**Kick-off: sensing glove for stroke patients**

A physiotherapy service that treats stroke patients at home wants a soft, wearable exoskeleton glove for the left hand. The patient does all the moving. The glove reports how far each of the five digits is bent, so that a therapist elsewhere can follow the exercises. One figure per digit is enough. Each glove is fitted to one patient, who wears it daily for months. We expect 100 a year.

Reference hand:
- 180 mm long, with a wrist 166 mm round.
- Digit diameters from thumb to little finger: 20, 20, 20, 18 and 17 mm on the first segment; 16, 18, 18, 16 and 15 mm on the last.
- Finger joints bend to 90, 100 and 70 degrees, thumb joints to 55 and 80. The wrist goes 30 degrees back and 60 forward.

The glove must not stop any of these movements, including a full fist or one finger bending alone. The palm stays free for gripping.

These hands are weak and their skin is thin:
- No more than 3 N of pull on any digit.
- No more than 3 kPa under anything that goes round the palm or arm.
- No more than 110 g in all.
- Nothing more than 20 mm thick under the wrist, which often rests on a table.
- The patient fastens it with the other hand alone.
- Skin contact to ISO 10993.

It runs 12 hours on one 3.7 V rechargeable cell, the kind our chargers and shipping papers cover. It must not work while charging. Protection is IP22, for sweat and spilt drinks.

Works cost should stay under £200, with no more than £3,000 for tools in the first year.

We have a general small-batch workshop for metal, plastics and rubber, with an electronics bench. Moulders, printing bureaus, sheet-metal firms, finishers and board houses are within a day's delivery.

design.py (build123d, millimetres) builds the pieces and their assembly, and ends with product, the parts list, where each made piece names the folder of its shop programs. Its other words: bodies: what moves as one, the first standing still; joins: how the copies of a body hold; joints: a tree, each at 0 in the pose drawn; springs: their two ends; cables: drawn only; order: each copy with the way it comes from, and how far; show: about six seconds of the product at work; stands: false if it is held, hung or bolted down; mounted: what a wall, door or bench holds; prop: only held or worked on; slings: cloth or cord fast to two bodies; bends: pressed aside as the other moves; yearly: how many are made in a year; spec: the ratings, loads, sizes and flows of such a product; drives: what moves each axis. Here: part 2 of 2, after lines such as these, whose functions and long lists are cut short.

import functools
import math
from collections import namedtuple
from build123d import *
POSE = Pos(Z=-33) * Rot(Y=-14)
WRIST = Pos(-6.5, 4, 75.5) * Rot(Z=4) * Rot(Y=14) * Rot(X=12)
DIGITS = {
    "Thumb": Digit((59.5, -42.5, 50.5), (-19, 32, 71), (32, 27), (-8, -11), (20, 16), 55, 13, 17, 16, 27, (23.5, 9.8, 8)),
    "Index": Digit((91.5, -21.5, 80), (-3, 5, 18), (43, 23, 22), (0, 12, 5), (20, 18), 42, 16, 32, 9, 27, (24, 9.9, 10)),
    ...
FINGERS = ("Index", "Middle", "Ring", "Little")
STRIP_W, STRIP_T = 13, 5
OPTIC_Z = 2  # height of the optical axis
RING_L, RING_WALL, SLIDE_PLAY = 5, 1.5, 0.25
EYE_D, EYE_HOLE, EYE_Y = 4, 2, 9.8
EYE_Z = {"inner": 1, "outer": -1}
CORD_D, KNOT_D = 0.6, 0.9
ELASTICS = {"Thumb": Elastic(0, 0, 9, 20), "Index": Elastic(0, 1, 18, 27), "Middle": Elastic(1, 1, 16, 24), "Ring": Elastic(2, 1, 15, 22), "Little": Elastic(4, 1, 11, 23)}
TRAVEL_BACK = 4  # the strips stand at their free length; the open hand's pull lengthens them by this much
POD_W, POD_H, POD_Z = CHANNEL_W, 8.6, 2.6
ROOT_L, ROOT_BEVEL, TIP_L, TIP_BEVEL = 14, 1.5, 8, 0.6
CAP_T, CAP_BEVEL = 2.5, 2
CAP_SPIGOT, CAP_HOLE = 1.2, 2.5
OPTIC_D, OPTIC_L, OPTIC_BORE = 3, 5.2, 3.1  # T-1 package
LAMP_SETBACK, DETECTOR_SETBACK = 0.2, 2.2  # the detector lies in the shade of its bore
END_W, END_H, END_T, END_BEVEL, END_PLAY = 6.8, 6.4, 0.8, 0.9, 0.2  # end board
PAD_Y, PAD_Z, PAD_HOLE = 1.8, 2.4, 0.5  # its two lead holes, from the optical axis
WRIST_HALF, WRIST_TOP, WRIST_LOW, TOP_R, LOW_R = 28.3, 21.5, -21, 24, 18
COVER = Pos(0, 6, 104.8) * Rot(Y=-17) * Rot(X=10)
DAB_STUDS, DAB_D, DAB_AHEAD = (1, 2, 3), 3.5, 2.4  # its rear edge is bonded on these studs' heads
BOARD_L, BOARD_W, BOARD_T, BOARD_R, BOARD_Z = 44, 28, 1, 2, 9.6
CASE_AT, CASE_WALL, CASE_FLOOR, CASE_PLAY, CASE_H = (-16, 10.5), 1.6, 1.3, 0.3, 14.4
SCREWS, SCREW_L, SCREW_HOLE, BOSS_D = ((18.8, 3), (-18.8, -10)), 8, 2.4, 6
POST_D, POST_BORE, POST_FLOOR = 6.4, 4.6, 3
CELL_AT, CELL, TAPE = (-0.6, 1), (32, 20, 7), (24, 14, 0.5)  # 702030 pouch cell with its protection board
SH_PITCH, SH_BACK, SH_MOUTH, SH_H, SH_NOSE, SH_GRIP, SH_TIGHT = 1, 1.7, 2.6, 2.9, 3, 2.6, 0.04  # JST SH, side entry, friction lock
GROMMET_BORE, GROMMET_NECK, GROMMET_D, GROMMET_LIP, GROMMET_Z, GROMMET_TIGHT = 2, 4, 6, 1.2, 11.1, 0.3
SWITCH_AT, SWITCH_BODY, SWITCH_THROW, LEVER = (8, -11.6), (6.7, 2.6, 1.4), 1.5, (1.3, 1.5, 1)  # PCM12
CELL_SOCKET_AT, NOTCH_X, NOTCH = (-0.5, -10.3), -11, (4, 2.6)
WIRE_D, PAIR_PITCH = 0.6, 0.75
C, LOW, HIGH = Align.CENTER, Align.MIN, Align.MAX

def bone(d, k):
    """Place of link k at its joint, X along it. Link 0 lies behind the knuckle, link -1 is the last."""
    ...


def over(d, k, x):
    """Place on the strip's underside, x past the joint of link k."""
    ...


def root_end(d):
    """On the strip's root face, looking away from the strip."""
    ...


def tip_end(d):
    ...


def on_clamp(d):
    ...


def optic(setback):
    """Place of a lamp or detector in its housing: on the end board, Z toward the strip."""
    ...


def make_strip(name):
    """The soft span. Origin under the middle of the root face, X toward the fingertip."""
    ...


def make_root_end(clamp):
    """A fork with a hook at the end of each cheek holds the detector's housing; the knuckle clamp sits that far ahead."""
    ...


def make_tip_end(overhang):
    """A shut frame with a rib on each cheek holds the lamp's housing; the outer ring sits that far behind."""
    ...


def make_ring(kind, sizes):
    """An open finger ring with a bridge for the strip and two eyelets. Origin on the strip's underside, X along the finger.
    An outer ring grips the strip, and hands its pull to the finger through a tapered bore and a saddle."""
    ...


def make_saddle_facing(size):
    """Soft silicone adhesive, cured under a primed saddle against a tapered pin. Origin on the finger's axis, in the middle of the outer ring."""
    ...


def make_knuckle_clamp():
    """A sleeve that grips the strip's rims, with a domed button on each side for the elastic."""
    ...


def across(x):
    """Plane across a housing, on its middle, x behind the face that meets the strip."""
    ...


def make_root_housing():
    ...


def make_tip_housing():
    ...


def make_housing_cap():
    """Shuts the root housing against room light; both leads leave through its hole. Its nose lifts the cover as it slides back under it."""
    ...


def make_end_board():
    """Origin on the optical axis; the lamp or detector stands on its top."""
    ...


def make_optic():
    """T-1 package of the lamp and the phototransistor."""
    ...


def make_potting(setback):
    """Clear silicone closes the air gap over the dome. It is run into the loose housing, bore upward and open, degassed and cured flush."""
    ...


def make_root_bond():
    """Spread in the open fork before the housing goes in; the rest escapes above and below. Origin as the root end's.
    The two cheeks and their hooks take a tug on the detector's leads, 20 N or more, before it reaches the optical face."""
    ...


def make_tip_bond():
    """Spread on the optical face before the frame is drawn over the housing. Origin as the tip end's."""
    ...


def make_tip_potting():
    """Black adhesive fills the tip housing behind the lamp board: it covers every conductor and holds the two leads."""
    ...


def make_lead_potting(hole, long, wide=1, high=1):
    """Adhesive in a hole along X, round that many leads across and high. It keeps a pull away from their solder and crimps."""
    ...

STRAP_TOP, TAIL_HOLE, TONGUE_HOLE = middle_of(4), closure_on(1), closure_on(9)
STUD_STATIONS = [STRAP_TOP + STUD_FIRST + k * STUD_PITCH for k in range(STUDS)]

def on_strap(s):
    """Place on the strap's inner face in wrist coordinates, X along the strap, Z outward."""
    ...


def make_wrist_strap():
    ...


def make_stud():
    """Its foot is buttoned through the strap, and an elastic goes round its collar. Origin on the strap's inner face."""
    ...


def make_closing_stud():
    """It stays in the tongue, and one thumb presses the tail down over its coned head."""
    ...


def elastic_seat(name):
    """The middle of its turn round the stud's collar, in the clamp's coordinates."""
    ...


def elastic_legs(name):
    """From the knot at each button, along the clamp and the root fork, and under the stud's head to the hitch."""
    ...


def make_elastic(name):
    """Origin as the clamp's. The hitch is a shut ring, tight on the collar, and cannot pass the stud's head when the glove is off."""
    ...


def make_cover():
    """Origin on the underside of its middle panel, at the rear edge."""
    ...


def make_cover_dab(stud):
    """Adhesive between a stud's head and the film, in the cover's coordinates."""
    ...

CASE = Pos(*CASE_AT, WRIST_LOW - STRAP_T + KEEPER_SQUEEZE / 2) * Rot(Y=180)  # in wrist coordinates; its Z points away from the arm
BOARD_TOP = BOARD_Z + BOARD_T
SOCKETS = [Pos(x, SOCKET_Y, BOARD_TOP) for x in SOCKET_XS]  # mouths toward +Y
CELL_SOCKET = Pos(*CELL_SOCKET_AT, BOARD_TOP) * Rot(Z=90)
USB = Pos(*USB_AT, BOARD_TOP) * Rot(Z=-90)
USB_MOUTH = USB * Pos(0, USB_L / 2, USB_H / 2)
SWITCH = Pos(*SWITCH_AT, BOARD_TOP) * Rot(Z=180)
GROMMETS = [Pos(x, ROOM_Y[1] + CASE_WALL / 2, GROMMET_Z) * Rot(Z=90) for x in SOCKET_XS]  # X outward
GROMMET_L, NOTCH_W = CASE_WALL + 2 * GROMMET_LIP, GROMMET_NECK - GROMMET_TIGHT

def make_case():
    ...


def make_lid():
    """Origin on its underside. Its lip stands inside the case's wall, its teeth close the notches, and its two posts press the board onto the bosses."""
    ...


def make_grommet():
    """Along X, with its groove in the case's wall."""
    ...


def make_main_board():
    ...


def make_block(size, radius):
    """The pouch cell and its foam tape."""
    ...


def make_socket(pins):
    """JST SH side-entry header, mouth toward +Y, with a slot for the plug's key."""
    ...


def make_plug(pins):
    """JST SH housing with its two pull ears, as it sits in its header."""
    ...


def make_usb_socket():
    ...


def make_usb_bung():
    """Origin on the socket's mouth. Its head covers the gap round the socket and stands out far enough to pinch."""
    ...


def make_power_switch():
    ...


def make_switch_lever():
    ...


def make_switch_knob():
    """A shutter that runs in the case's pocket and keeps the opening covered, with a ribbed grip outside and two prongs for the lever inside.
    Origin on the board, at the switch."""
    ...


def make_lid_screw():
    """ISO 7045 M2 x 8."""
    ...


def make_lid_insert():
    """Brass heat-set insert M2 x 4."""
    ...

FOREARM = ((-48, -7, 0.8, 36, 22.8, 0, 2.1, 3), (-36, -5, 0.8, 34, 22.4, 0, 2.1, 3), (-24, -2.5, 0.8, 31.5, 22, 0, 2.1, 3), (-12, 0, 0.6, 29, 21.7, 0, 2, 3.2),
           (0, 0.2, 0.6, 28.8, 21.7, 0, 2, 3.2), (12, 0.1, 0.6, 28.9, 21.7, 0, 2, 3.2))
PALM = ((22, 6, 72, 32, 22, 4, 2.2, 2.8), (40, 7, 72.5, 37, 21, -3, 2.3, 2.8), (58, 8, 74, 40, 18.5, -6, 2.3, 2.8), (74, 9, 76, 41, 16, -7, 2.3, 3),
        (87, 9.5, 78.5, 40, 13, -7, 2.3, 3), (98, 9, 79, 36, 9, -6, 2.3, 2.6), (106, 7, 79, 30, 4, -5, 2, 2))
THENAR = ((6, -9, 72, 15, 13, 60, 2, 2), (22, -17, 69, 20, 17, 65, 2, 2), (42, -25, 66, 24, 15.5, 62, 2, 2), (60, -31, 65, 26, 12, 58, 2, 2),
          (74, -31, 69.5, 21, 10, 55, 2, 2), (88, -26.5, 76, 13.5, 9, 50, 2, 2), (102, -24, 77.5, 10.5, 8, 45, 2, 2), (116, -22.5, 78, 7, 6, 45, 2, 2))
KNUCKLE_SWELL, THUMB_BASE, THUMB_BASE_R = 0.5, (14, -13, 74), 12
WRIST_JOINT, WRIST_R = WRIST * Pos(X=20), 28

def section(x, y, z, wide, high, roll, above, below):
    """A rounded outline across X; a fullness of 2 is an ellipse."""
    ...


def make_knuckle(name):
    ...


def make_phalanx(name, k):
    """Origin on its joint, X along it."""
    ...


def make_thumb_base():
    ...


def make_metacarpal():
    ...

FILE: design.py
@functools.cache
def make_arm(keep):
    """The forearm, which ends in a barrel about the wrist's axis, or the palm, which is cupped over that barrel."""
    with BuildPart() as behind:
        with BuildSketch(Plane(WRIST_JOINT * Plane.XZ.location)):
            Circle(WRIST_R)
            Rectangle(100, 100, align=(HIGH, C))
        extrude(amount=60, both=True)
    with BuildPart() as arm:
        loft([WRIST * section(*row) for row in FOREARM] + [section(*row) for row in PALM])
        loft([section(*row) for row in THENAR])
        add(behind.part, mode=Mode.INTERSECT if keep == "forearm" else Mode.SUBTRACT)
        for part in (make_metacarpal(), make_thumb_base()):
            add(part, mode=Mode.SUBTRACT)
        for name, d in DIGITS.items():
            with Locations(bone(d, 1)):
                add(make_phalanx(name, 1), mode=Mode.SUBTRACT)
                if name in FINGERS:
                    add(make_knuckle(name), mode=Mode.SUBTRACT)
    return max(arm.solids(), key=lambda s: s.volume)


thumb, index, middle, ring, little = digits = list(DIGITS.values())
UNIT = POSE * WRIST * CASE

if __name__ == "__main__":
    inner_ring = lambda d: POSE * over(d, 1, d.inner) * make_ring("inner", d.sizes)
    outer_ring = lambda d: POSE * over(d, -1, d.outer) * make_ring("outer", d.sizes)
    facing = lambda d: POSE * bone(d, -1) * Pos(X=d.outer) * make_saddle_facing(d.sizes[1])
    at_root = lambda d: POSE * over(d, 0, -d.root)
    at_tip = lambda d: POSE * tip_end(d) * Rot(Z=180)
    strip = lambda name: at_root(DIGITS[name]) * make_strip(name)
    elastic = lambda name: POSE * on_clamp(DIGITS[name]) * make_elastic(name)
    phalanx = lambda name, k: POSE * bone(DIGITS[name], k) * make_phalanx(name, k)
    knuckle = lambda name: POSE * bone(DIGITS[name], 0) * make_knuckle(name)
    lamps = [POSE * tip_end(d) * optic(LAMP_SETBACK) for d in digits]
    detectors = [POSE * root_end(d) * optic(DETECTOR_SETBACK) for d in digits]
    assembly = Compound(children=[
        POSE * WRIST * make_wrist_strap(),  # Wrist strap-1
        *[POSE * WRIST * on_strap(s) * make_stud() for s in STUD_STATIONS],  # Stud
        POSE * WRIST * on_strap(TONGUE_HOLE) * make_closing_stud(),  # Closing stud-1
        POSE * COVER * make_cover(),  # Cover-1
        POSE * COVER * make_cover_dab(DAB_STUDS[0]),  # Inner cover adhesive-1
        POSE * COVER * make_cover_dab(DAB_STUDS[1]),  # Middle cover adhesive-1
        POSE * COVER * make_cover_dab(DAB_STUDS[2]),  # Outer cover adhesive-1
        strip("Thumb"),  # Thumb strip-1
        strip("Index"),  # Index strip-1
        strip("Middle"),  # Middle strip-1
        strip("Ring"),  # Ring strip-1
        strip("Little"),  # Little strip-1
        *[at_root(d) * make_root_end(d.clamp) for d in (thumb, middle, ring, little)],  # Root end
        at_root(index) * make_root_end(index.clamp),  # Index root end-1
        *[at_tip(d) * make_tip_end(d.tip - d.outer) for d in (thumb, little)],  # Short tip end
        *[at_tip(d) * make_tip_end(d.tip - d.outer) for d in (middle, ring)],  # Tip end
        at_tip(index) * make_tip_end(index.tip - index.outer),  # Index tip end-1
        elastic("Thumb"),  # Thumb elastic-1
        elastic("Index"),  # Index elastic-1
        elastic("Middle"),  # Middle elastic-1
        elastic("Ring"),  # Ring elastic-1
        elastic("Little"),  # Little elastic-1
        *[POSE * on_clamp(d) * make_knuckle_clamp() for d in digits],  # Knuckle clamp
        *[inner_ring(d) for d in (thumb, index, middle)],  # Inner ring 20
        inner_ring(ring),  # Inner ring 18-1
        inner_ring(little),  # Inner ring 17-1
        outer_ring(thumb),  # Thumb outer ring-1
        *[outer_ring(d) for d in (index, middle)],  # Outer ring 18
        outer_ring(ring),  # Outer ring 16-1
        outer_ring(little),  # Outer ring 15-1
        *[facing(d) for d in (thumb, ring)],  # Saddle facing 16
        *[facing(d) for d in (index, middle)],  # Saddle facing 18
        facing(little),  # Saddle facing 15-1
        *[POSE * over(d, -1, d.outer) * Pos(0, y, EYE_Z["outer"]) * make_lead_potting(EYE_HOLE, RING_L) for d in digits for y in (EYE_Y, -EYE_Y)],  # Eyelet potting
        *[POSE * root_end(d) * make_root_housing() for d in digits],  # Root housing
        *[POSE * root_end(d) * across(ROOT_L).location * make_housing_cap() for d in digits],  # Housing cap
        *[POSE * root_end(d) * Pos(ROOT_L + (CAP_T - CAP_SPIGOT) / 2, 0, POD_Z) * make_lead_potting(CAP_HOLE, CAP_T + CAP_SPIGOT, 2) for d in digits],  # Cap potting
        *[at * Pos(Z=-END_T) * make_end_board() for at in detectors],  # Detector board
        *[at * make_optic() for at in detectors],  # Phototransistor
        *[at * make_potting(DETECTOR_SETBACK) for at in detectors],  # Detector potting
        *[at_root(d) * make_root_bond() for d in digits],  # Root bond
        *[POSE * tip_end(d) * make_tip_housing() for d in digits],  # Tip housing
        *[at * Pos(Z=-END_T) * make_end_board() for at in lamps],  # Lamp board
        *[at * make_optic() for at in lamps],  # Infrared LED
        *[at * make_potting(LAMP_SETBACK) for at in lamps],  # Lamp potting
        *[at_tip(d) * make_tip_bond() for d in digits],  # Tip bond
        *[POSE * tip_end(d) * make_tip_potting() for d in digits],  # Tip potting
        UNIT * make_case(),  # Case-1
        *[UNIT * Pos(x, y, BOARD_Z) * make_lid_insert() for x, y in SCREWS],  # Lid insert
        UNIT * Pos(*CELL_AT, CASE_FLOOR) * make_block(TAPE, 1),  # Cell tape-1
        UNIT * Pos(*CELL_AT, CASE_FLOOR + TAPE[2]) * make_block(CELL, 2),  # Cell-1
        UNIT * Pos(Z=BOARD_Z) * make_main_board(),  # Main board-1
        *[UNIT * at * make_socket(4) for at in SOCKETS],  # Lead socket
        *[UNIT * at * make_plug(4) for at in SOCKETS],  # Lead plug
        *[UNIT * at * make_grommet() for at in GROMMETS],  # Grommet
        *[UNIT * at * make_lead_potting(GROMMET_BORE, GROMMET_L, 2, 2) for at in GROMMETS],  # Grommet potting
        UNIT * CELL_SOCKET * make_socket(3),  # Cell socket-1
        UNIT * CELL_SOCKET * make_plug(3),  # Cell plug-1
        UNIT * USB * make_usb_socket(),  # USB socket-1
        UNIT * USB_MOUTH * make_usb_bung(),  # USB bung-1
        UNIT * SWITCH * make_power_switch(),  # Power switch-1
        UNIT * SWITCH * make_switch_lever(),  # Switch lever-1
        UNIT * SWITCH * Pos(X=SWITCH_THROW / 2) * make_switch_knob(),  # Switch knob-1
        UNIT * Pos(Z=CASE_H) * make_lid(),  # Lid-1
        *[UNIT * Pos(x, y, BOARD_TOP + POST_FLOOR) * make_lid_screw() for x, y in SCREWS],  # Lid screw
        POSE * make_arm("forearm"),  # Forearm-1
        POSE * make_arm("palm"),  # Palm-1
        POSE * make_thumb_base(),  # Thumb base-1
        POSE * make_metacarpal(),  # Thumb metacarpal-1
        phalanx("Thumb", 1),  # Thumb first phalanx-1
        phalanx("Thumb", 2),  # Thumb end phalanx-1
        knuckle("Index"),  # Index knuckle-1
        phalanx("Index", 1),  # Index first phalanx-1
        phalanx("Index", 2),  # Index middle phalanx-1
        phalanx("Index", 3),  # Index end phalanx-1
        knuckle("Middle"),  # Middle knuckle-1
        phalanx("Middle", 1),  # Middle first phalanx-1
        phalanx("Middle", 2),  # Middle middle phalanx-1
        phalanx("Middle", 3),  # Middle end phalanx-1
        knuckle("Ring"),  # Ring knuckle-1
        phalanx("Ring", 1),  # Ring first phalanx-1
        phalanx("Ring", 2),  # Ring middle phalanx-1
        phalanx("Ring", 3),  # Ring end phalanx-1
        knuckle("Little"),  # Little knuckle-1
        phalanx("Little", 1),  # Little first phalanx-1
        phalanx("Little", 2),  # Little middle phalanx-1
        phalanx("Little", 3),  # Little end phalanx-1
    ])


# ---------------------------------------------------------------- axes: the glove has none of its own and follows the wearer's
# Yaw and roll of the plane in which each digit bends. The fingers close side by side, and their rings pass each other all the way into a fist.
PLANES = {"Thumb": thumb.aim[::2], "Index": (0, -6), "Middle": (4.5, -3), "Ring": (7, -2), "Little": (8, 2)}
WRIST_RANGE, WRIST_POSED = (-30, 60), -14
THUMB_BASE_JOINTS = {"abduction": (-15, 20), "opposition": (0, 45)}
FINGER_JOINTS = {"knuckle": (-20, 90), "middle joint": (0, 100), "end joint": (0, 70)}
THUMB_JOINTS = {"knuckle": (0, 55), "end joint": (-10, 80)}
SPREAD = 15
INNER_RINGS = dict(zip(DIGITS, ("Inner ring 20-1", "Inner ring 20-2", "Inner ring 20-3", "Inner ring 18-1", "Inner ring 17-1")))
OUTER_RINGS = dict(zip(DIGITS, ("Thumb outer ring-1", "Outer ring 18-1", "Outer ring 18-2", "Outer ring 16-1", "Outer ring 15-1")))
FACINGS = dict(zip(DIGITS, ("Saddle facing 16-1", "Saddle facing 18-1", "Saddle facing 18-2", "Saddle facing 16-2", "Saddle facing 15-1")))
ROOT_ENDS = dict(zip(DIGITS, ("Root end-1", "Index root end-1", "Root end-2", "Root end-3", "Root end-4")))
TIP_ENDS = dict(zip(DIGITS, ("Short tip end-1", "Index tip end-1", "Tip end-1", "Tip end-2", "Short tip end-2")))
xyz = lambda v: [round(c, 3) for c in v]
way = lambda place, v: xyz((Location((0, 0, 0), place.orientation) * Pos(v)).position)
links = lambda name: [f"{name} {part} phalanx" for part in (("first", "middle", "end") if name in FINGERS else ("first", "end"))]

flexions = lambda name: FINGER_JOINTS if name in FINGERS else THUMB_JOINTS
hinge = lambda name, on, moves, place, axis, ends: {"name": name, "type": "hinge", "on": on, "moves": moves, "at": xyz(place.position), "axis": way(place, axis), "range": list(ends)}

bodies = {"forearm": ["Forearm-1"], "hand": ["Palm-1"], "Thumb base": ["Thumb base-1"], "Thumb metacarpal": ["Thumb metacarpal-1"]}
saddle = POSE * Pos(Vector(THUMB_BASE) - Vector(thumb.knuckle)) * bone(thumb, 0)
joints = [hinge("wrist", "forearm", "hand", POSE * WRIST_JOINT, (0, 1, 0), (end - WRIST_POSED for end in WRIST_RANGE)),
          hinge("thumb abduction", "hand", "Thumb base", saddle, (0, 0, -1), THUMB_BASE_JOINTS["abduction"]),
          hinge("thumb opposition", "Thumb base", "Thumb metacarpal", saddle, (0, 1, 0), THUMB_BASE_JOINTS["opposition"])]
roots_of = lambda name: f"{name.lower()} root"
joins, slings, springs, order = [], [], [], []
bends = [["Cover-1", "Palm-1"], ["Thumb elastic-1", "Index elastic-1"]]  # the film rides on what moves under it; the two cords share a stud
for n, (name, d) in enumerate(DIGITS.items(), 1):
    frame = POSE * Pos(d.knuckle) * Rot(Z=PLANES[name][0]) * Rot(Y=d.aim[1]) * Rot(X=PLANES[name][1])
    guide, cord, roots, clamp = f"{name} strip-1", f"{name} elastic-1", roots_of(name), POSE * on_clamp(d)
    first, *_, end = links(name)
    parent = "hand" if name in FINGERS else "Thumb metacarpal"
    root_piece, tip_piece, stud = ROOT_ENDS[name], TIP_ENDS[name], f"Stud-{ELASTICS[name].stud + 1}"
    # The clamp hangs taut between its elastic and the inner ring, and travels to and fro over the back of the hand with its root end and housing.
    joints.append({"name": f"travel of the {roots}", "type": "slide", "on": parent, "moves": roots, "at": xyz(clamp.position), "axis": way(clamp, (1, 0, 0)),
                   "range": [-TRAVEL_BACK, ELASTICS[name].travel], "holds_by": "load"})
    springs.append({"copy": cord, "from": ["forearm", xyz((clamp * elastic_seat(name)).position)], "to": [roots, xyz((clamp * Pos(Z=STRIP_T / 2)).position)]})
    if name in FINGERS:
        parent = f"{name} knuckle"
        bodies[parent] = [f"{parent}-1"]
        joints.append(hinge(f"{name.lower()} spread", "hand", parent, frame, (0, 0, 1), (-SPREAD, SPREAD))
                      | {"after": {f"{other.lower()} spread": SPREAD * (1 if FINGERS.index(other) > FINGERS.index(name) else -1) for other in FINGERS if other != name}})  # its neighbours make room
    for k, (link, (joint, (least, most)), bend) in enumerate(zip(links(name), flexions(name).items(), d.bends), 1):
        bodies[link] = [f"{link}-1"]
        joints.append(hinge(f"{name.lower()} {joint}", parent, link, Location((POSE * bone(d, k)).position, frame.orientation), (0, 1, 0), (min(least - bend, 0), most - bend)))
        parent = link
    own = lambda *pieces: [f"{piece}-{n}" for piece in pieces]
    pair = lambda piece: [f"{piece}-{2 * n - k}" for k in (1, 0)]
    root_parts = [root_piece, *own("Knuckle clamp", "Root housing", "Housing cap", "Cap potting", "Detector board", "Phototransistor", "Detector potting", "Root bond")]
    bodies[roots] = [cord, *root_parts]
    bodies[first] += [guide, INNER_RINGS[name]]
    bodies[end] += [OUTER_RINGS[name], FACINGS[name], tip_piece, *pair("Eyelet potting"), *own("Tip housing", "Lamp board", "Infrared LED", "Lamp potting", "Tip bond", "Tip potting")]
    slings += [[guide, roots, end], [cord, "forearm", roots]]  # a limp band and a cord, each fast to both bodies; they stretch, and so never stop the hand
    bends += [[guide, f"{link}-1"] for link in links(name)[1:-1]] + [["Cover-1", part] for part in (guide, *root_parts)]
    joins += [[guide, root_piece, "overmould"], [guide, tip_piece, "overmould"], [f"Knuckle clamp-{n}", root_piece, "clamp"], [OUTER_RINGS[name], tip_piece, "clamp"],
              [cord, f"Knuckle clamp-{n}", "tie"], [cord, stud, "tie"], [f"Grommet-{n}", "Case-1", "press"],
              *[[f"{film}-{n}", part, "glue"] for film, pod, piece in (("Tip bond", "Tip housing", tip_piece), ("Root bond", "Root housing", root_piece)) for part in (f"{pod}-{n}", piece)],
              [INNER_RINGS[name], f"{first}-1", "clamp"], [OUTER_RINGS[name], f"{end}-1", "clamp"],
              *[[dose, OUTER_RINGS[name], "glue"] for dose in (*pair("Eyelet potting"), FACINGS[name])],
              *[[*own(*two), "glue"] for two in (("Detector board", "Root housing"), ("Housing cap", "Root housing"), ("Cap potting", "Housing cap"), ("Detector potting", "Root housing"),
                                                 ("Lamp board", "Tip housing"), ("Lamp potting", "Tip housing"), ("Tip potting", "Tip housing"), ("Grommet potting", "Grommet"))],
              [*own("Phototransistor", "Detector board"), "solder"], [*own("Infrared LED", "Lamp board"), "solder"],
              [f"Stud-{n}", "Wrist strap-1", "snap"], [f"Lead socket-{n}", "Main board-1", "solder"], [*own("Lead plug", "Lead socket"), "press"]]
    root, tip = POSE * root_end(d), POSE * tip_end(d)
    sensor = lambda part, board, out: [{"put": own(board)}, {"put": own(part), "from": way(out, (-1, 0, 0)), "travel": 5}]
    poured = lambda doses: {"put": doses, "in_place": "poured"}
    order += [
        {"group": f"{name} detector", "steps": sensor("Phototransistor", "Detector board", root)},
        {"group": f"{name} root", "steps": [{"put": own("Root housing")}, {"put": [f"@{name} detector"], "from": way(root, (1, 0, 0)), "travel": 16},
                                            {"put": own("Housing cap"), "from": way(root, (1, 0, 0)), "travel": 5}, poured(own("Cap potting")), poured(own("Detector potting"))]},
        {"group": f"{name} lamp", "steps": sensor("Infrared LED", "Lamp board", tip)},
        {"group": f"{name} tip", "steps": [{"put": own("Tip housing")}, {"put": [f"@{name} lamp"], "from": way(tip, (1, 0, 0)), "travel": 10},
                                           poured(own("Tip potting")), poured(own("Lamp potting"))]},
        {"group": name, "steps": [{"put": [root_piece, tip_piece]}, {"put": [guide], "from": way(POSE * bone(d, 1), (0, 0, 1)), "travel": 15},  # moulded between its ends
                                  # Clamp and rings go on wet with alcohol; clamp and outer ring drop into their notches.
                                  *[{"put": [clip], "along": on} for clip, on in ((f"Knuckle clamp-{n}", root_piece), (INNER_RINGS[name], guide), (OUTER_RINGS[name], tip_piece))],
                                  poured([FACINGS[name]]),
                                  poured(own("Root bond", "Tip bond")),
                                  {"put": [f"@{name} root"], "from": way(root, (1, 0, 0)), "travel": 10}, {"put": [f"@{name} tip"], "from": way(tip, (0, 0, 1)), "travel": 10},
                                  poured(pair("Eyelet potting"))]},
        {"group": f"{name} grommet", "steps": [{"put": own("Grommet")}, poured(own("Grommet potting"))]},
    ]
bodies["switch lever"] = ["Switch lever-1", "Switch knob-1"]  # it stands at "on"
joints.append({"name": "power switch", "type": "slide", "on": "forearm", "moves": "switch lever", "at": xyz((UNIT * SWITCH).position), "axis": way(UNIT * SWITCH, (-1, 0, 0)), "range": [0, SWITCH_THROW]})
DABS = [f"{where} cover adhesive-1" for where in ("Inner", "Middle", "Outer")]
joins += [["Closing stud-1", "Wrist strap-1", "snap"], *[[dab, part, "glue"] for dab, k in zip(DABS, DAB_STUDS) for part in ("Cover-1", f"Stud-{k + 1}")], ["Case-1", "Wrist strap-1", "clamp"],
          ["Cell tape-1", "Case-1", "glue"], ["Cell-1", "Cell tape-1", "glue"], ["Cell plug-1", "Cell socket-1", "press"], ["USB bung-1", "USB socket-1", "press"],
          *[[f"Lid insert-{k}", "Case-1", "press"] for k in (1, 2)], *[[part, "Main board-1", "solder"] for part in ("Cell socket-1", "USB socket-1", "Power switch-1")]]

HAND = ["Forearm", "Palm", "Thumb base", "Thumb metacarpal", *[f"{name} knuckle" for name in FINGERS], *[link for name in DIGITS for link in links(name)]]
five = lambda piece: [f"{piece}-{n}" for n in range(1, len(DIGITS) + 1)]
off_arm = way(UNIT, (0, 0, 1))
plugged = lambda plugs, socket: {"put": plugs, "path": [[SH_NOSE * 1.1 * c for c in way(UNIT * socket, (0, 1, 0))], [10 * c for c in off_arm]]}
order += [
    {"group": "board", "steps": [{"put": ["Main board-1"]}, {"put": [*five("Lead socket"), "Cell socket-1", "USB socket-1"], "from": off_arm, "travel": 8},
                                 {"put": ["Power switch-1", "Switch lever-1"], "from": off_arm, "travel": 8}]},
    {"put": ["Case-1"]},
    *[{"put": parts, "from": off_arm, "travel": 16} for parts in (["Lid insert-1", "Lid insert-2"], ["Cell tape-1"], ["Cell-1"], ["@board"], ["Switch knob-1"])],
    plugged(["Cell plug-1"], CELL_SOCKET),
    {"put": ["Wrist strap-1"], "in_place": "threaded"},
    *[{"put": [stud], "from": way(POSE * WRIST * on_strap(s), (0, 0, 1)), "travel": 8} for stud, s in zip(five("Stud"), STUD_STATIONS)],
    {"put": ["Closing stud-1"], "from": way(POSE * WRIST * on_strap(TONGUE_HOLE), (0, 0, -1)), "travel": 8},
    *[step for name in ("Thumb", "Little", "Ring", "Index", "Middle")
      for step in ({"put": [f"@{name}"], "from": way(POSE * on_clamp(DIGITS[name]), (0, 0, 1)), "travel": 30}, {"put": [f"{name} elastic-1"], "in_place": "tied"})],
    plugged(five("Lead plug"), SOCKETS[0]),
    *[{"put": [f"@{name} grommet"], "from": off_arm, "travel": 8} for name in DIGITS],
    {"put": ["Lid-1"], "from": off_arm, "travel": 8}, {"put": ["Lid screw-1", "Lid screw-2"], "from": off_arm, "travel": 12},
    {"put": ["USB bung-1"], "from": way(UNIT * USB, (0, 1, 0)), "travel": 8},
    poured(DABS), {"put": ["Cover-1"], "from": way(POSE * COVER, (0, 0, 1)), "travel": 30},
    {"put": [f"{part}-1" for part in HAND], "from": [-1, 0, 0], "travel": 250},
]

# ---------------------------------------------------------------- electrics
# Rails: protected cell 3.7 V 350 mAh -> fuse 0.35 A -> slide switch -> 3.3 V regulator, 70 mA at the peak of a pulse;
# USB 5 V -> charger, 100 mA, which reaches the cell only with the switch off, and which the cell's thermistor stops when it is too hot or too cold.
# Each digit has one keyed plug. Pins 1 and 2: 3.3 V and the pulsing transistor, to the lamp (12 mA), one lead down each side of the digit.
# On both kinds of end board the odd pin, 3.3 V, goes to the square pad J1.1, and from there through the resistor to the anode or collector.
# Pins 3 and 4: 3.3 V and an analogue input, whose 1k load clips at 2.3 mA. The digits are read in turn
# calibration sets two things for each: the lamp's pulse width (100 kHz, smoothed at the load, 1 to 100 %) and the input's gain (1/6 to 4).
# It also finds which digit is on which socket. Nothing is driven; the slide switch stops everything.
# The loose run of each lead, in hand coordinates, from its ring or housing to the wrist. In a fist a lamp lead draws its loops through the inner eyelet.
RUNS = {
    ("Thumb", 1): ((70.5, -58, 57.5), (61.5, -62.5, 57.5), (56.5, -63.5, 52), (48, -52, 48), (28, -38, 62), (23.5, -36.5, 77), (28, -32.5, 88), (33.5, -24.5, 95), (27.5, -17, 96.5), (25, 0, 96), (20.5, 13.5, 95), (11, 27.5, 91)),
    ("Thumb", 2): ((52, -53, 42), (32, -40, 57), (16, -32.5, 69), (16, -29, 82), (14, -20.5, 94), (16.5, -8.5, 96.5), (17.5, 6.5, 96.5), (18, 19, 94), (11, 27.5, 90.5)),
    ("Thumb", 3): ((-3, -35.5, 93), (-12, -27, 93.5), (-15, -17, 99), (-10.5, -8.5, 101.5), (0, -1.5, 102.5), (16, 6, 97.5), (17.5, 17.5, 94.5), (11, 27.5, 90)),
    ("Thumb", 4): ((-3, -35.5, 93.5), (-12, -27, 92.5), (-15, -16.5, 98.5), (-10.5, -7.5, 101), (0, 0, 102), (16, 4.5, 100), (25.5, 1.5, 96), (27, 10.5, 95), (19.5, 22.5, 93), (11, 28, 90)),
    ("Index", 1): ((115, -15, 92), (107.5, -26, 98.5), (109, -34.5, 93.5), (109, -36.5, 84.5), (95, -32.5, 86), (66, -27.5, 89), (41, -25, 91.5), (27.5, -21.5, 94.5), (21, -14.5, 96.5), (16.5, -8.5, 96.5), (18, 6.5, 97), (17, 20.5, 93.5), (10.5, 27.5, 90)),
    ("Index", 2): ((105, -32, 87), (85, -30, 88), (66, -25.5, 90), (44, -20.5, 92), (31, -18, 95.5), (32, -12, 95.5), (40, -5.5, 95.5), (35, 3.5, 94.5), (22, 17, 94.5), (10.5, 27.5, 90)),
    ("Index", 3): ((26.5, -22.5, 97), (20.5, -15, 97), (16.5, -9.5, 99.5), (6, -9, 99), (-2, -8, 102), (-11, -0.5, 102), (-15.5, 8.5, 104), (-12, 16, 102), (-3, 14.5, 103), (13, 18.5, 96.5), (11, 27.5, 90.5)),
    ("Index", 4): ((29.5, -19, 98), (27, -10.5, 97), (25, 0.5, 97), (19, 9.5, 97), (15, 20.5, 94), (10.5, 27.5, 89.5)),
    ("Middle", 1): ((115.5, 11, 99), (102.5, 0.5, 107.5), (90.5, -5, 106.5), (76, -6, 108), (67, 1, 108.5), (66, 15, 103), (66, 26.5, 99), (61.5, 29.5, 90.5), (52.5, 23, 91.5), (30, 24, 92.5), (11, 28, 90)),
    ("Middle", 2): ((118.5, -11, 96), (108.5, -17.5, 98), (100, -28.5, 99), (98, -35.5, 92), (96, -37, 84), (86, -33.5, 84.5), (66, -29, 87.5), (44, -23, 90.5), (34, -17.5, 94), (38, -13.5, 98), (47.5, -10, 95), (44, -2.5, 94.5), (23, 17.5, 94), (11.5, 28, 90.5)),
    ("Middle", 3): ((24.5, -3.5, 102.5), (18.5, 4.5, 99.5), (9, 13, 99.5), (0, 16.5, 102.5), (-5, 26.5, 98.5), (-19, 29.5, 91)),
    ("Middle", 4): ((25, -4.5, 104), (20, -4, 97), (15.5, -11.5, 97), (17.5, -18, 96), (24.5, -16.5, 97), (32.5, -8, 96), (29.5, 4.5, 95.5), (20, 19.5, 94), (11, 27.5, 90.5)),
    ("Ring", 1): ((103, 33, 88), (80.5, 30.5, 89), (55, 31, 89), (29, 30.5, 89.5), (11, 29, 89.5)),

    ("Ring", 2): ((103.5, 11.5, 92.5), (90.5, 12.5, 96), (75, 7.5, 102), (69, 13, 102), (67, 26, 99), (62, 28.5, 91), (51.5, 23, 91.5), (30, 23, 92.5), (11, 28, 89.5)),
    ("Ring", 3): ((22.5, 13, 99.5), (16, 5, 99.5), (8, -7.5, 100), (0, -10.5, 101), (-7.5, -7.5, 102), (-13.5, 0, 102), (-17.5, 11.5, 102), (-17.5, 24, 98), (-21, 31, 89.5)),
    ("Ring", 4): ((23.5, 11, 97), (18, 14.5, 96), (14, 21, 94), (11, 27.5, 90)),
    ("Little", 1): ((85, 56, 76), (60, 51, 74), (31.5, 43, 77), (17, 34.5, 83)),
    ("Little", 2): ((99, 40.5, 87), (85.5, 40, 87), (60.5, 33.5, 88), (35, 32, 89), (15, 33.5, 84)),
    ("Little", 3): ((10, 38.5, 88.5), (7.5, 37.5, 82.5)),
    ("Little", 4): ((10, 38, 87.5), (7.5, 36.5, 83)),
}
REAR_RUNS = (("Middle", 3), ("Ring", 3))  # these go round the wrist behind the strap, the others before it
BUNDLE_X, BUNDLE_PITCH, SAG = 13, 0.7, 1
# A bight this deep along the edge of the hand keeps each lead slack in a full fist with the wrist bent, whether the rings sit square on the finger or turned outward
BIGHTS = {("Thumb", 1): 20, ("Thumb", 2): 11, ("Thumb", 3): 15, ("Thumb", 4): 11, ("Index", 1): 25, ("Index", 2): 21, ("Index", 4): 24, ("Middle", 1): 21, ("Middle", 2): 18, ("Middle", 3): 29,
          ("Ring", 1): 30, ("Ring", 2): 20, ("Ring", 3): 11, ("Ring", 4): 27, ("Little", 1): 30, ("Little", 2): 31, ("Little", 3): 19, ("Little", 4): 20}
BIGHT_R, BIGHT_Z, BIGHT_FLARE = 4, -8, 0.22
THUMB_LOOP = ((2, (10, -10.5, -6)), (2, (10, -8.5, -17.5)), (2, (12, 0, -21)), (2, (12, 8.5, -17.5)), (1, (34, 11.5, -4)), (1, (26, 7, 7)), (1, (25, -3, 7.5)), (1, (24, -9, 4)))  # link, place


def mark(body, place, at=(0, 0, 0), heading=None):
    return [body, (POSE * place * Pos(at)).position, heading and Vector(way(POSE * place, heading)).normalized()]


def lead(marks):
    """A wire through these marks; where one has no heading, the wire runs smoothly from the one before to the next."""
    through = []
    for k, (body, point, heading) in enumerate(marks):
        heading = heading or ((point - marks[k - 1][1]).normalized() + (marks[k + 1][1] - point).normalized()).normalized()
        through.append([body, xyz(point), xyz(heading)])
    return {"d": WIRE_D, "finish": "black rubber", "through": through}


def from_lamp(name, side):
    """Out of the potting, back over the strip's end bar, and through the two eyelets on that side."""
    d, (first, *_, end), back = DIGITS[name], links(name), (-1, 0, 0)
    solder, z, turn = LAMP_SETBACK + OPTIC_L + END_T, OPTIC_Z + PAD_Z, 2.3
    marks = [mark(end, tip_end(d), point, heading) for point, heading in (((solder, side * PAD_Y, z), (1, 0, 0)), ((TIP_L, side * PAD_Y, z), (1, 0, 0)),
             ((TIP_L + turn, side * (PAD_Y + turn), z), (0, side, 0)), ((TIP_L, side * (PAD_Y + 2 * turn), z - 0.3), (-1, side * 0.15, -0.25)))]
    eyelet = lambda body, place, kind: [mark(body, place, (x * RING_L / 2, side * EYE_Y, EYE_Z[kind]), back) for x in (1, -1)]
    sag = THUMB_LOOP if (name, side) == ("Thumb", -1) else [(2, (d.links[1] / 3 if name in FINGERS else 0, side * (EYE_Y + 0.4), -SAG))]
    between = [mark(links(name)[k - 1], over(d, k, 0), point) for k, point in sag]
    return marks + eyelet(end, over(d, -1, d.outer), "outer") + between + eyelet(first, over(d, 1, d.inner), "inner")


def from_detector(name, side):
    body, place = roots_of(name), root_end(DIGITS[name])
    return [mark(body, place, (DETECTOR_SETBACK + OPTIC_L + END_T, side * PAD_Y, OPTIC_Z + PAD_Z), (1, 0, 0)),
            *[mark(body, place, (x, side * PAIR_PITCH / 2, POD_Z), (1, 0, 0)) for x in (ROOT_L - CAP_SPIGOT, ROOT_L + CAP_T)]]


def to_plug(name, pin):
    """Down the little-finger side of the wrist in a bundle, and through the digit's grommet."""
    n, unit = list(DIGITS).index(name), WRIST * CASE
    x, out = (BUNDLE_X + n * BUNDLE_PITCH) * (-1 if (name, pin) in REAR_RUNS else 1), (pin - 1) * BUNDLE_PITCH
    hole = unit * GROMMETS[n] * Pos(0, (-0.5 if pin < 3 else 0.5) * PAIR_PITCH, (-0.5 if pin in (1, 4) else 0.5) * PAIR_PITCH)
    down = [(0, -4)]
    if deep := BIGHTS.get((name, pin)):
        down = [(0, BIGHT_Z + 2.5 * BIGHT_R), (deep - BIGHT_R, BIGHT_Z + BIGHT_R), (deep, BIGHT_Z), (deep - BIGHT_R, BIGHT_Z - BIGHT_R), (0, BIGHT_Z - 2.5 * BIGHT_R)]
    side = [mark("forearm", WRIST, (x + ahead, WRIST_HALF + 2.5 + out + BIGHT_FLARE * ahead, z)) for ahead, z in down]
    return [*side, mark("forearm", hole, (GROMMET_L / 2 + 2.5 + out, 0, -8)), *[mark("forearm", hole, (end * GROMMET_L / 2, 0, 0), (-1, 0, 0)) for end in (1, -1)],
            mark("forearm", unit * SOCKETS[n], ((2.5 - pin) * SH_PITCH, SH_MOUTH + SH_GRIP, SH_H / 2), (0, -1, 0))]


def digit_lead(name, pin, run):
    def rides(point):
        if pin < 3 and (bone(DIGITS[name], 1).inverse() * Pos(point)).position.X > DIGITS[name].inner / 2:
            return links(name)[0]
        if (WRIST_JOINT.inverse() * Pos(point)).position.X < 0:
            return "forearm"
        return "Thumb metacarpal" if name == "Thumb" and point[1] < root_end(thumb).position.Y else "hand"

    return (from_lamp if pin < 3 else from_detector)(name, 1 if pin % 2 else -1) + [mark(rides(point), Pos(point)) for point in run] + to_plug(name, pin)


def cell_lead(side):
    """Plus, thermistor or minus: from the cell's flank, up through the board's notch, to its plug."""
    unit, y = WRIST * CASE, -BOARD_W / 2 + NOTCH[1] / 2 + side * PAIR_PITCH
    plug = unit * CELL_SOCKET * Pos(side * SH_PITCH, 0, SH_H / 2)
    return [mark("forearm", unit, (NOTCH_X + 6 + side, CELL_AT[1] - CELL[1] / 2, 5.5), (-0.3, -1, 0)), mark("forearm", unit, (NOTCH_X + 2.5, y, 5.8), (-1, 0, 0.2)),
            mark("forearm", unit, (NOTCH_X, y, BOARD_Z), (0, 0, 1)), *[mark("forearm", plug, (0, SH_MOUTH + SH_GRIP + ahead, 0.3), (0, -1, 0)) for ahead in (1.5, 0)]]


cables = [lead(digit_lead(name, pin, run)) for (name, pin), run in RUNS.items()] + [lead(cell_lead(side)) for side in (1, 0, -1)]


def grip(knuckles, middles, ends, thumb_knuckle, thumb_end, spread=0, opposition=0, wrist=0, fingers=FINGERS):
    """One pose of an exercise, in which these fingers bend. Each clamp travels as far as its own digit is bent."""
    pose = {f"{name.lower()} {joint}": angle * (name in fingers) for name in FINGERS for joint, angle in zip(FINGER_JOINTS, (knuckles, middles, ends))}
    pose |= {f"{name.lower()} spread": spread * share for name, share in zip(FINGERS, (-1, -0.3, 0.4, 1))}
    pose |= {"thumb knuckle": thumb_knuckle, "thumb end joint": thumb_end, "thumb opposition": opposition, "thumb abduction": spread / 2, "wrist": wrist}
    for name, d in DIGITS.items():
        bent = sum(pose[f"{name.lower()} {joint}"] for joint in flexions(name)) / (sum(most for _, most in flexions(name).values()) - sum(d.bends))
        pose[f"travel of the {roots_of(name)}"] = round(ELASTICS[name].travel * bent, 1)
    return pose


printed = lambda folder, material="PETG", finish="black plastic": {"folder": folder, "material": material, "finish": finish}
adhesive = lambda kind, finish: {"bought": f"{kind} silicone adhesive with primer", "material": "silicone", "finish": finish}
tied_length = lambda name: round(sum(leg.length for leg in elastic_legs(name)) / 2 - ELASTICS[name].short)
BLUE, LIGHT_BLUE = "#0f9be6 plastic", "clear #00a8f0 plastic"
product = {
    "name": "Soft optical hand-rehabilitation glove",
    "yearly": 100,
    "pieces": {
        **{f"{name} strip": {"folder": f"{name.lower()}_strip", "material": "silicone", "finish": "clear"} for name in DIGITS},
        **{copy[:-2]: {"folder": copy[:-2].lower().replace(" ", "_"), "material": "silicone", "finish": "clear"} for copy in (*ROOT_ENDS.values(), *TIP_ENDS.values())},
        **{copy[:-2]: printed(copy[:-2].lower().replace(" ", "_"), "PA12") for copy in (*INNER_RINGS.values(), *OUTER_RINGS.values())},
        **{copy[:-2]: adhesive("soft clear", "clear") for copy in FACINGS.values()},
        "Knuckle clamp": printed("knuckle_clamp"),
        "Root housing": printed("root_housing"),
        "Housing cap": printed("housing_cap"),
        "Tip housing": printed("tip_housing"),
        "Wrist strap": {"folder": "wrist_strap", "material": "silicone", "finish": BLUE},
        "Stud": printed("stud", "resin", BLUE),
        "Closing stud": printed("closing_stud", "resin", BLUE),
        "Cover": {"folder": "cover", "material": "silicone", "finish": LIGHT_BLUE},
        "Case": printed("case", "PA12"),
        "Lid": printed("lid", "PA12"),
        "Switch knob": printed("switch_knob", "PA12"),
        "Main board": {"folder": "main_board", "material": "FR4", "finish": "green plastic"},  # the boards' finish is their solder mask
        "Lamp board": {"folder": "lamp_board", "material": "FR4", "finish": "black plastic"},
        "Detector board": {"folder": "detector_board", "material": "FR4", "finish": "black plastic"},
        "Infrared LED": {"bought": "infrared LED T-1 850 nm 1.5 V 20 mA", "finish": "clear", "grams": 0.1},
        "Phototransistor": {"bought": "phototransistor T-1 SFH 309 FA-4 with daylight filter, 5 V 15 mA", "finish": "black plastic", "grams": 0.1},
        **{dose: adhesive("optically clear", "clear") for dose in ("Lamp potting", "Detector potting", "Root bond", "Tip bond", *(dab[:-2] for dab in DABS))},
        **{dose: adhesive("black", "black rubber") for dose in ("Tip potting", "Eyelet potting", "Cap potting", "Grommet potting")},
        **{f"{name} elastic": {"bought": f"clear silicone cord {CORD_D} mm, 30 Shore A, each leg {tied_length(name)} between its knots", "material": "silicone", "finish": "clear"} for name in DIGITS},
        "Grommet": {"bought": "silicone grommet, bore 2, groove 4 x 1.6, 6 across", "material": "silicone", "finish": "black rubber"},
        "USB bung": {"bought": "silicone dust plug for USB Type-C", "material": "silicone", "finish": "black rubber"},
        "Cell": {"bought": "lithium polymer cell 702030 3.7 V 350 mAh with protection circuit and thermistor", "finish": "aluminium", "grams": 7.7},
        "Cell tape": {"bought": "double-sided foam tape 24 x 14 x 0.5", "material": "foam", "finish": "white plastic"},
        "Lead socket": {"bought": "JST SH header SM04B-SRSS-TB, 4 pins 1 A", "material": "PA6", "finish": "ivory plastic", "grams": 0.1},
        "Lead plug": {"bought": "JST SH plug SHR-04V-S-B, 4 pins 1 A", "material": "PA6", "finish": "white plastic", "grams": 0.05},
        "Cell socket": {"bought": "JST SH header SM03B-SRSS-TB, 3 pins 1 A", "material": "PA6", "finish": "ivory plastic", "grams": 0.07},
        "Cell plug": {"bought": "JST SH plug SHR-03V-S-B, 3 pins 1 A", "material": "PA6", "finish": "white plastic", "grams": 0.03},
        "USB socket": {"bought": "USB Type-C receptacle USB4125, 5 V 3 A", "finish": "stainless steel", "grams": 0.7},
        "Power switch": {"bought": "slide switch PCM12SMTR 6 V 300 mA", "finish": "stainless steel", "grams": 0.1},
        "Switch lever": {"bought": "slide switch PCM12SMTR 6 V 300 mA", "finish": "black plastic", "grams": 0.01},
        "Lid screw": {"bought": "ISO7045 M2x8", "finish": "stainless steel"},
        "Lid insert": {"bought": "INSERT M2x4"},
        **{part: {"bought": "wearer's left hand", "prop": True, "material": "silicone", "finish": "#b07d5a plastic"} for part in HAND},
    },
    "bodies": bodies,
    "joins": joins,
    "joints": joints,
    "slings": slings,
    "bends": bends,
    "springs": springs,
    "cables": cables,
    "order": order,
    "drives": [],  # a passive sensor: the wearer moves every axis
    "show": [
        {"move": grip(30, 0, 0, 28, 0, 8, 20), "seconds": 1.3},  # knuckles bent, thumb opposed
        {"move": grip(4, 66, 25, 8, 48, 8), "seconds": 1.5},  # hook fist
        {"move": grip(25, 60, 25, 0, 0, 8, fingers=("Middle",)), "seconds": 1.2},  # one finger alone
        {"move": grip(0, 0, 0, 0, 0, 10, 0, 25), "seconds": 1.3},  # rest between readings: fingers spread, wrist bent
        {"move": grip(0, 0, 0, 0, 0), "seconds": 0.9},  # open hand
    ],
    "stands": False,
    "mounted": ["Forearm-1"],  # the wearer's arm carries it
    "spec": {"grams": 96, "volts": 3.7, "watts": 0.075, "run_hours": 12, "ip": 22},
}
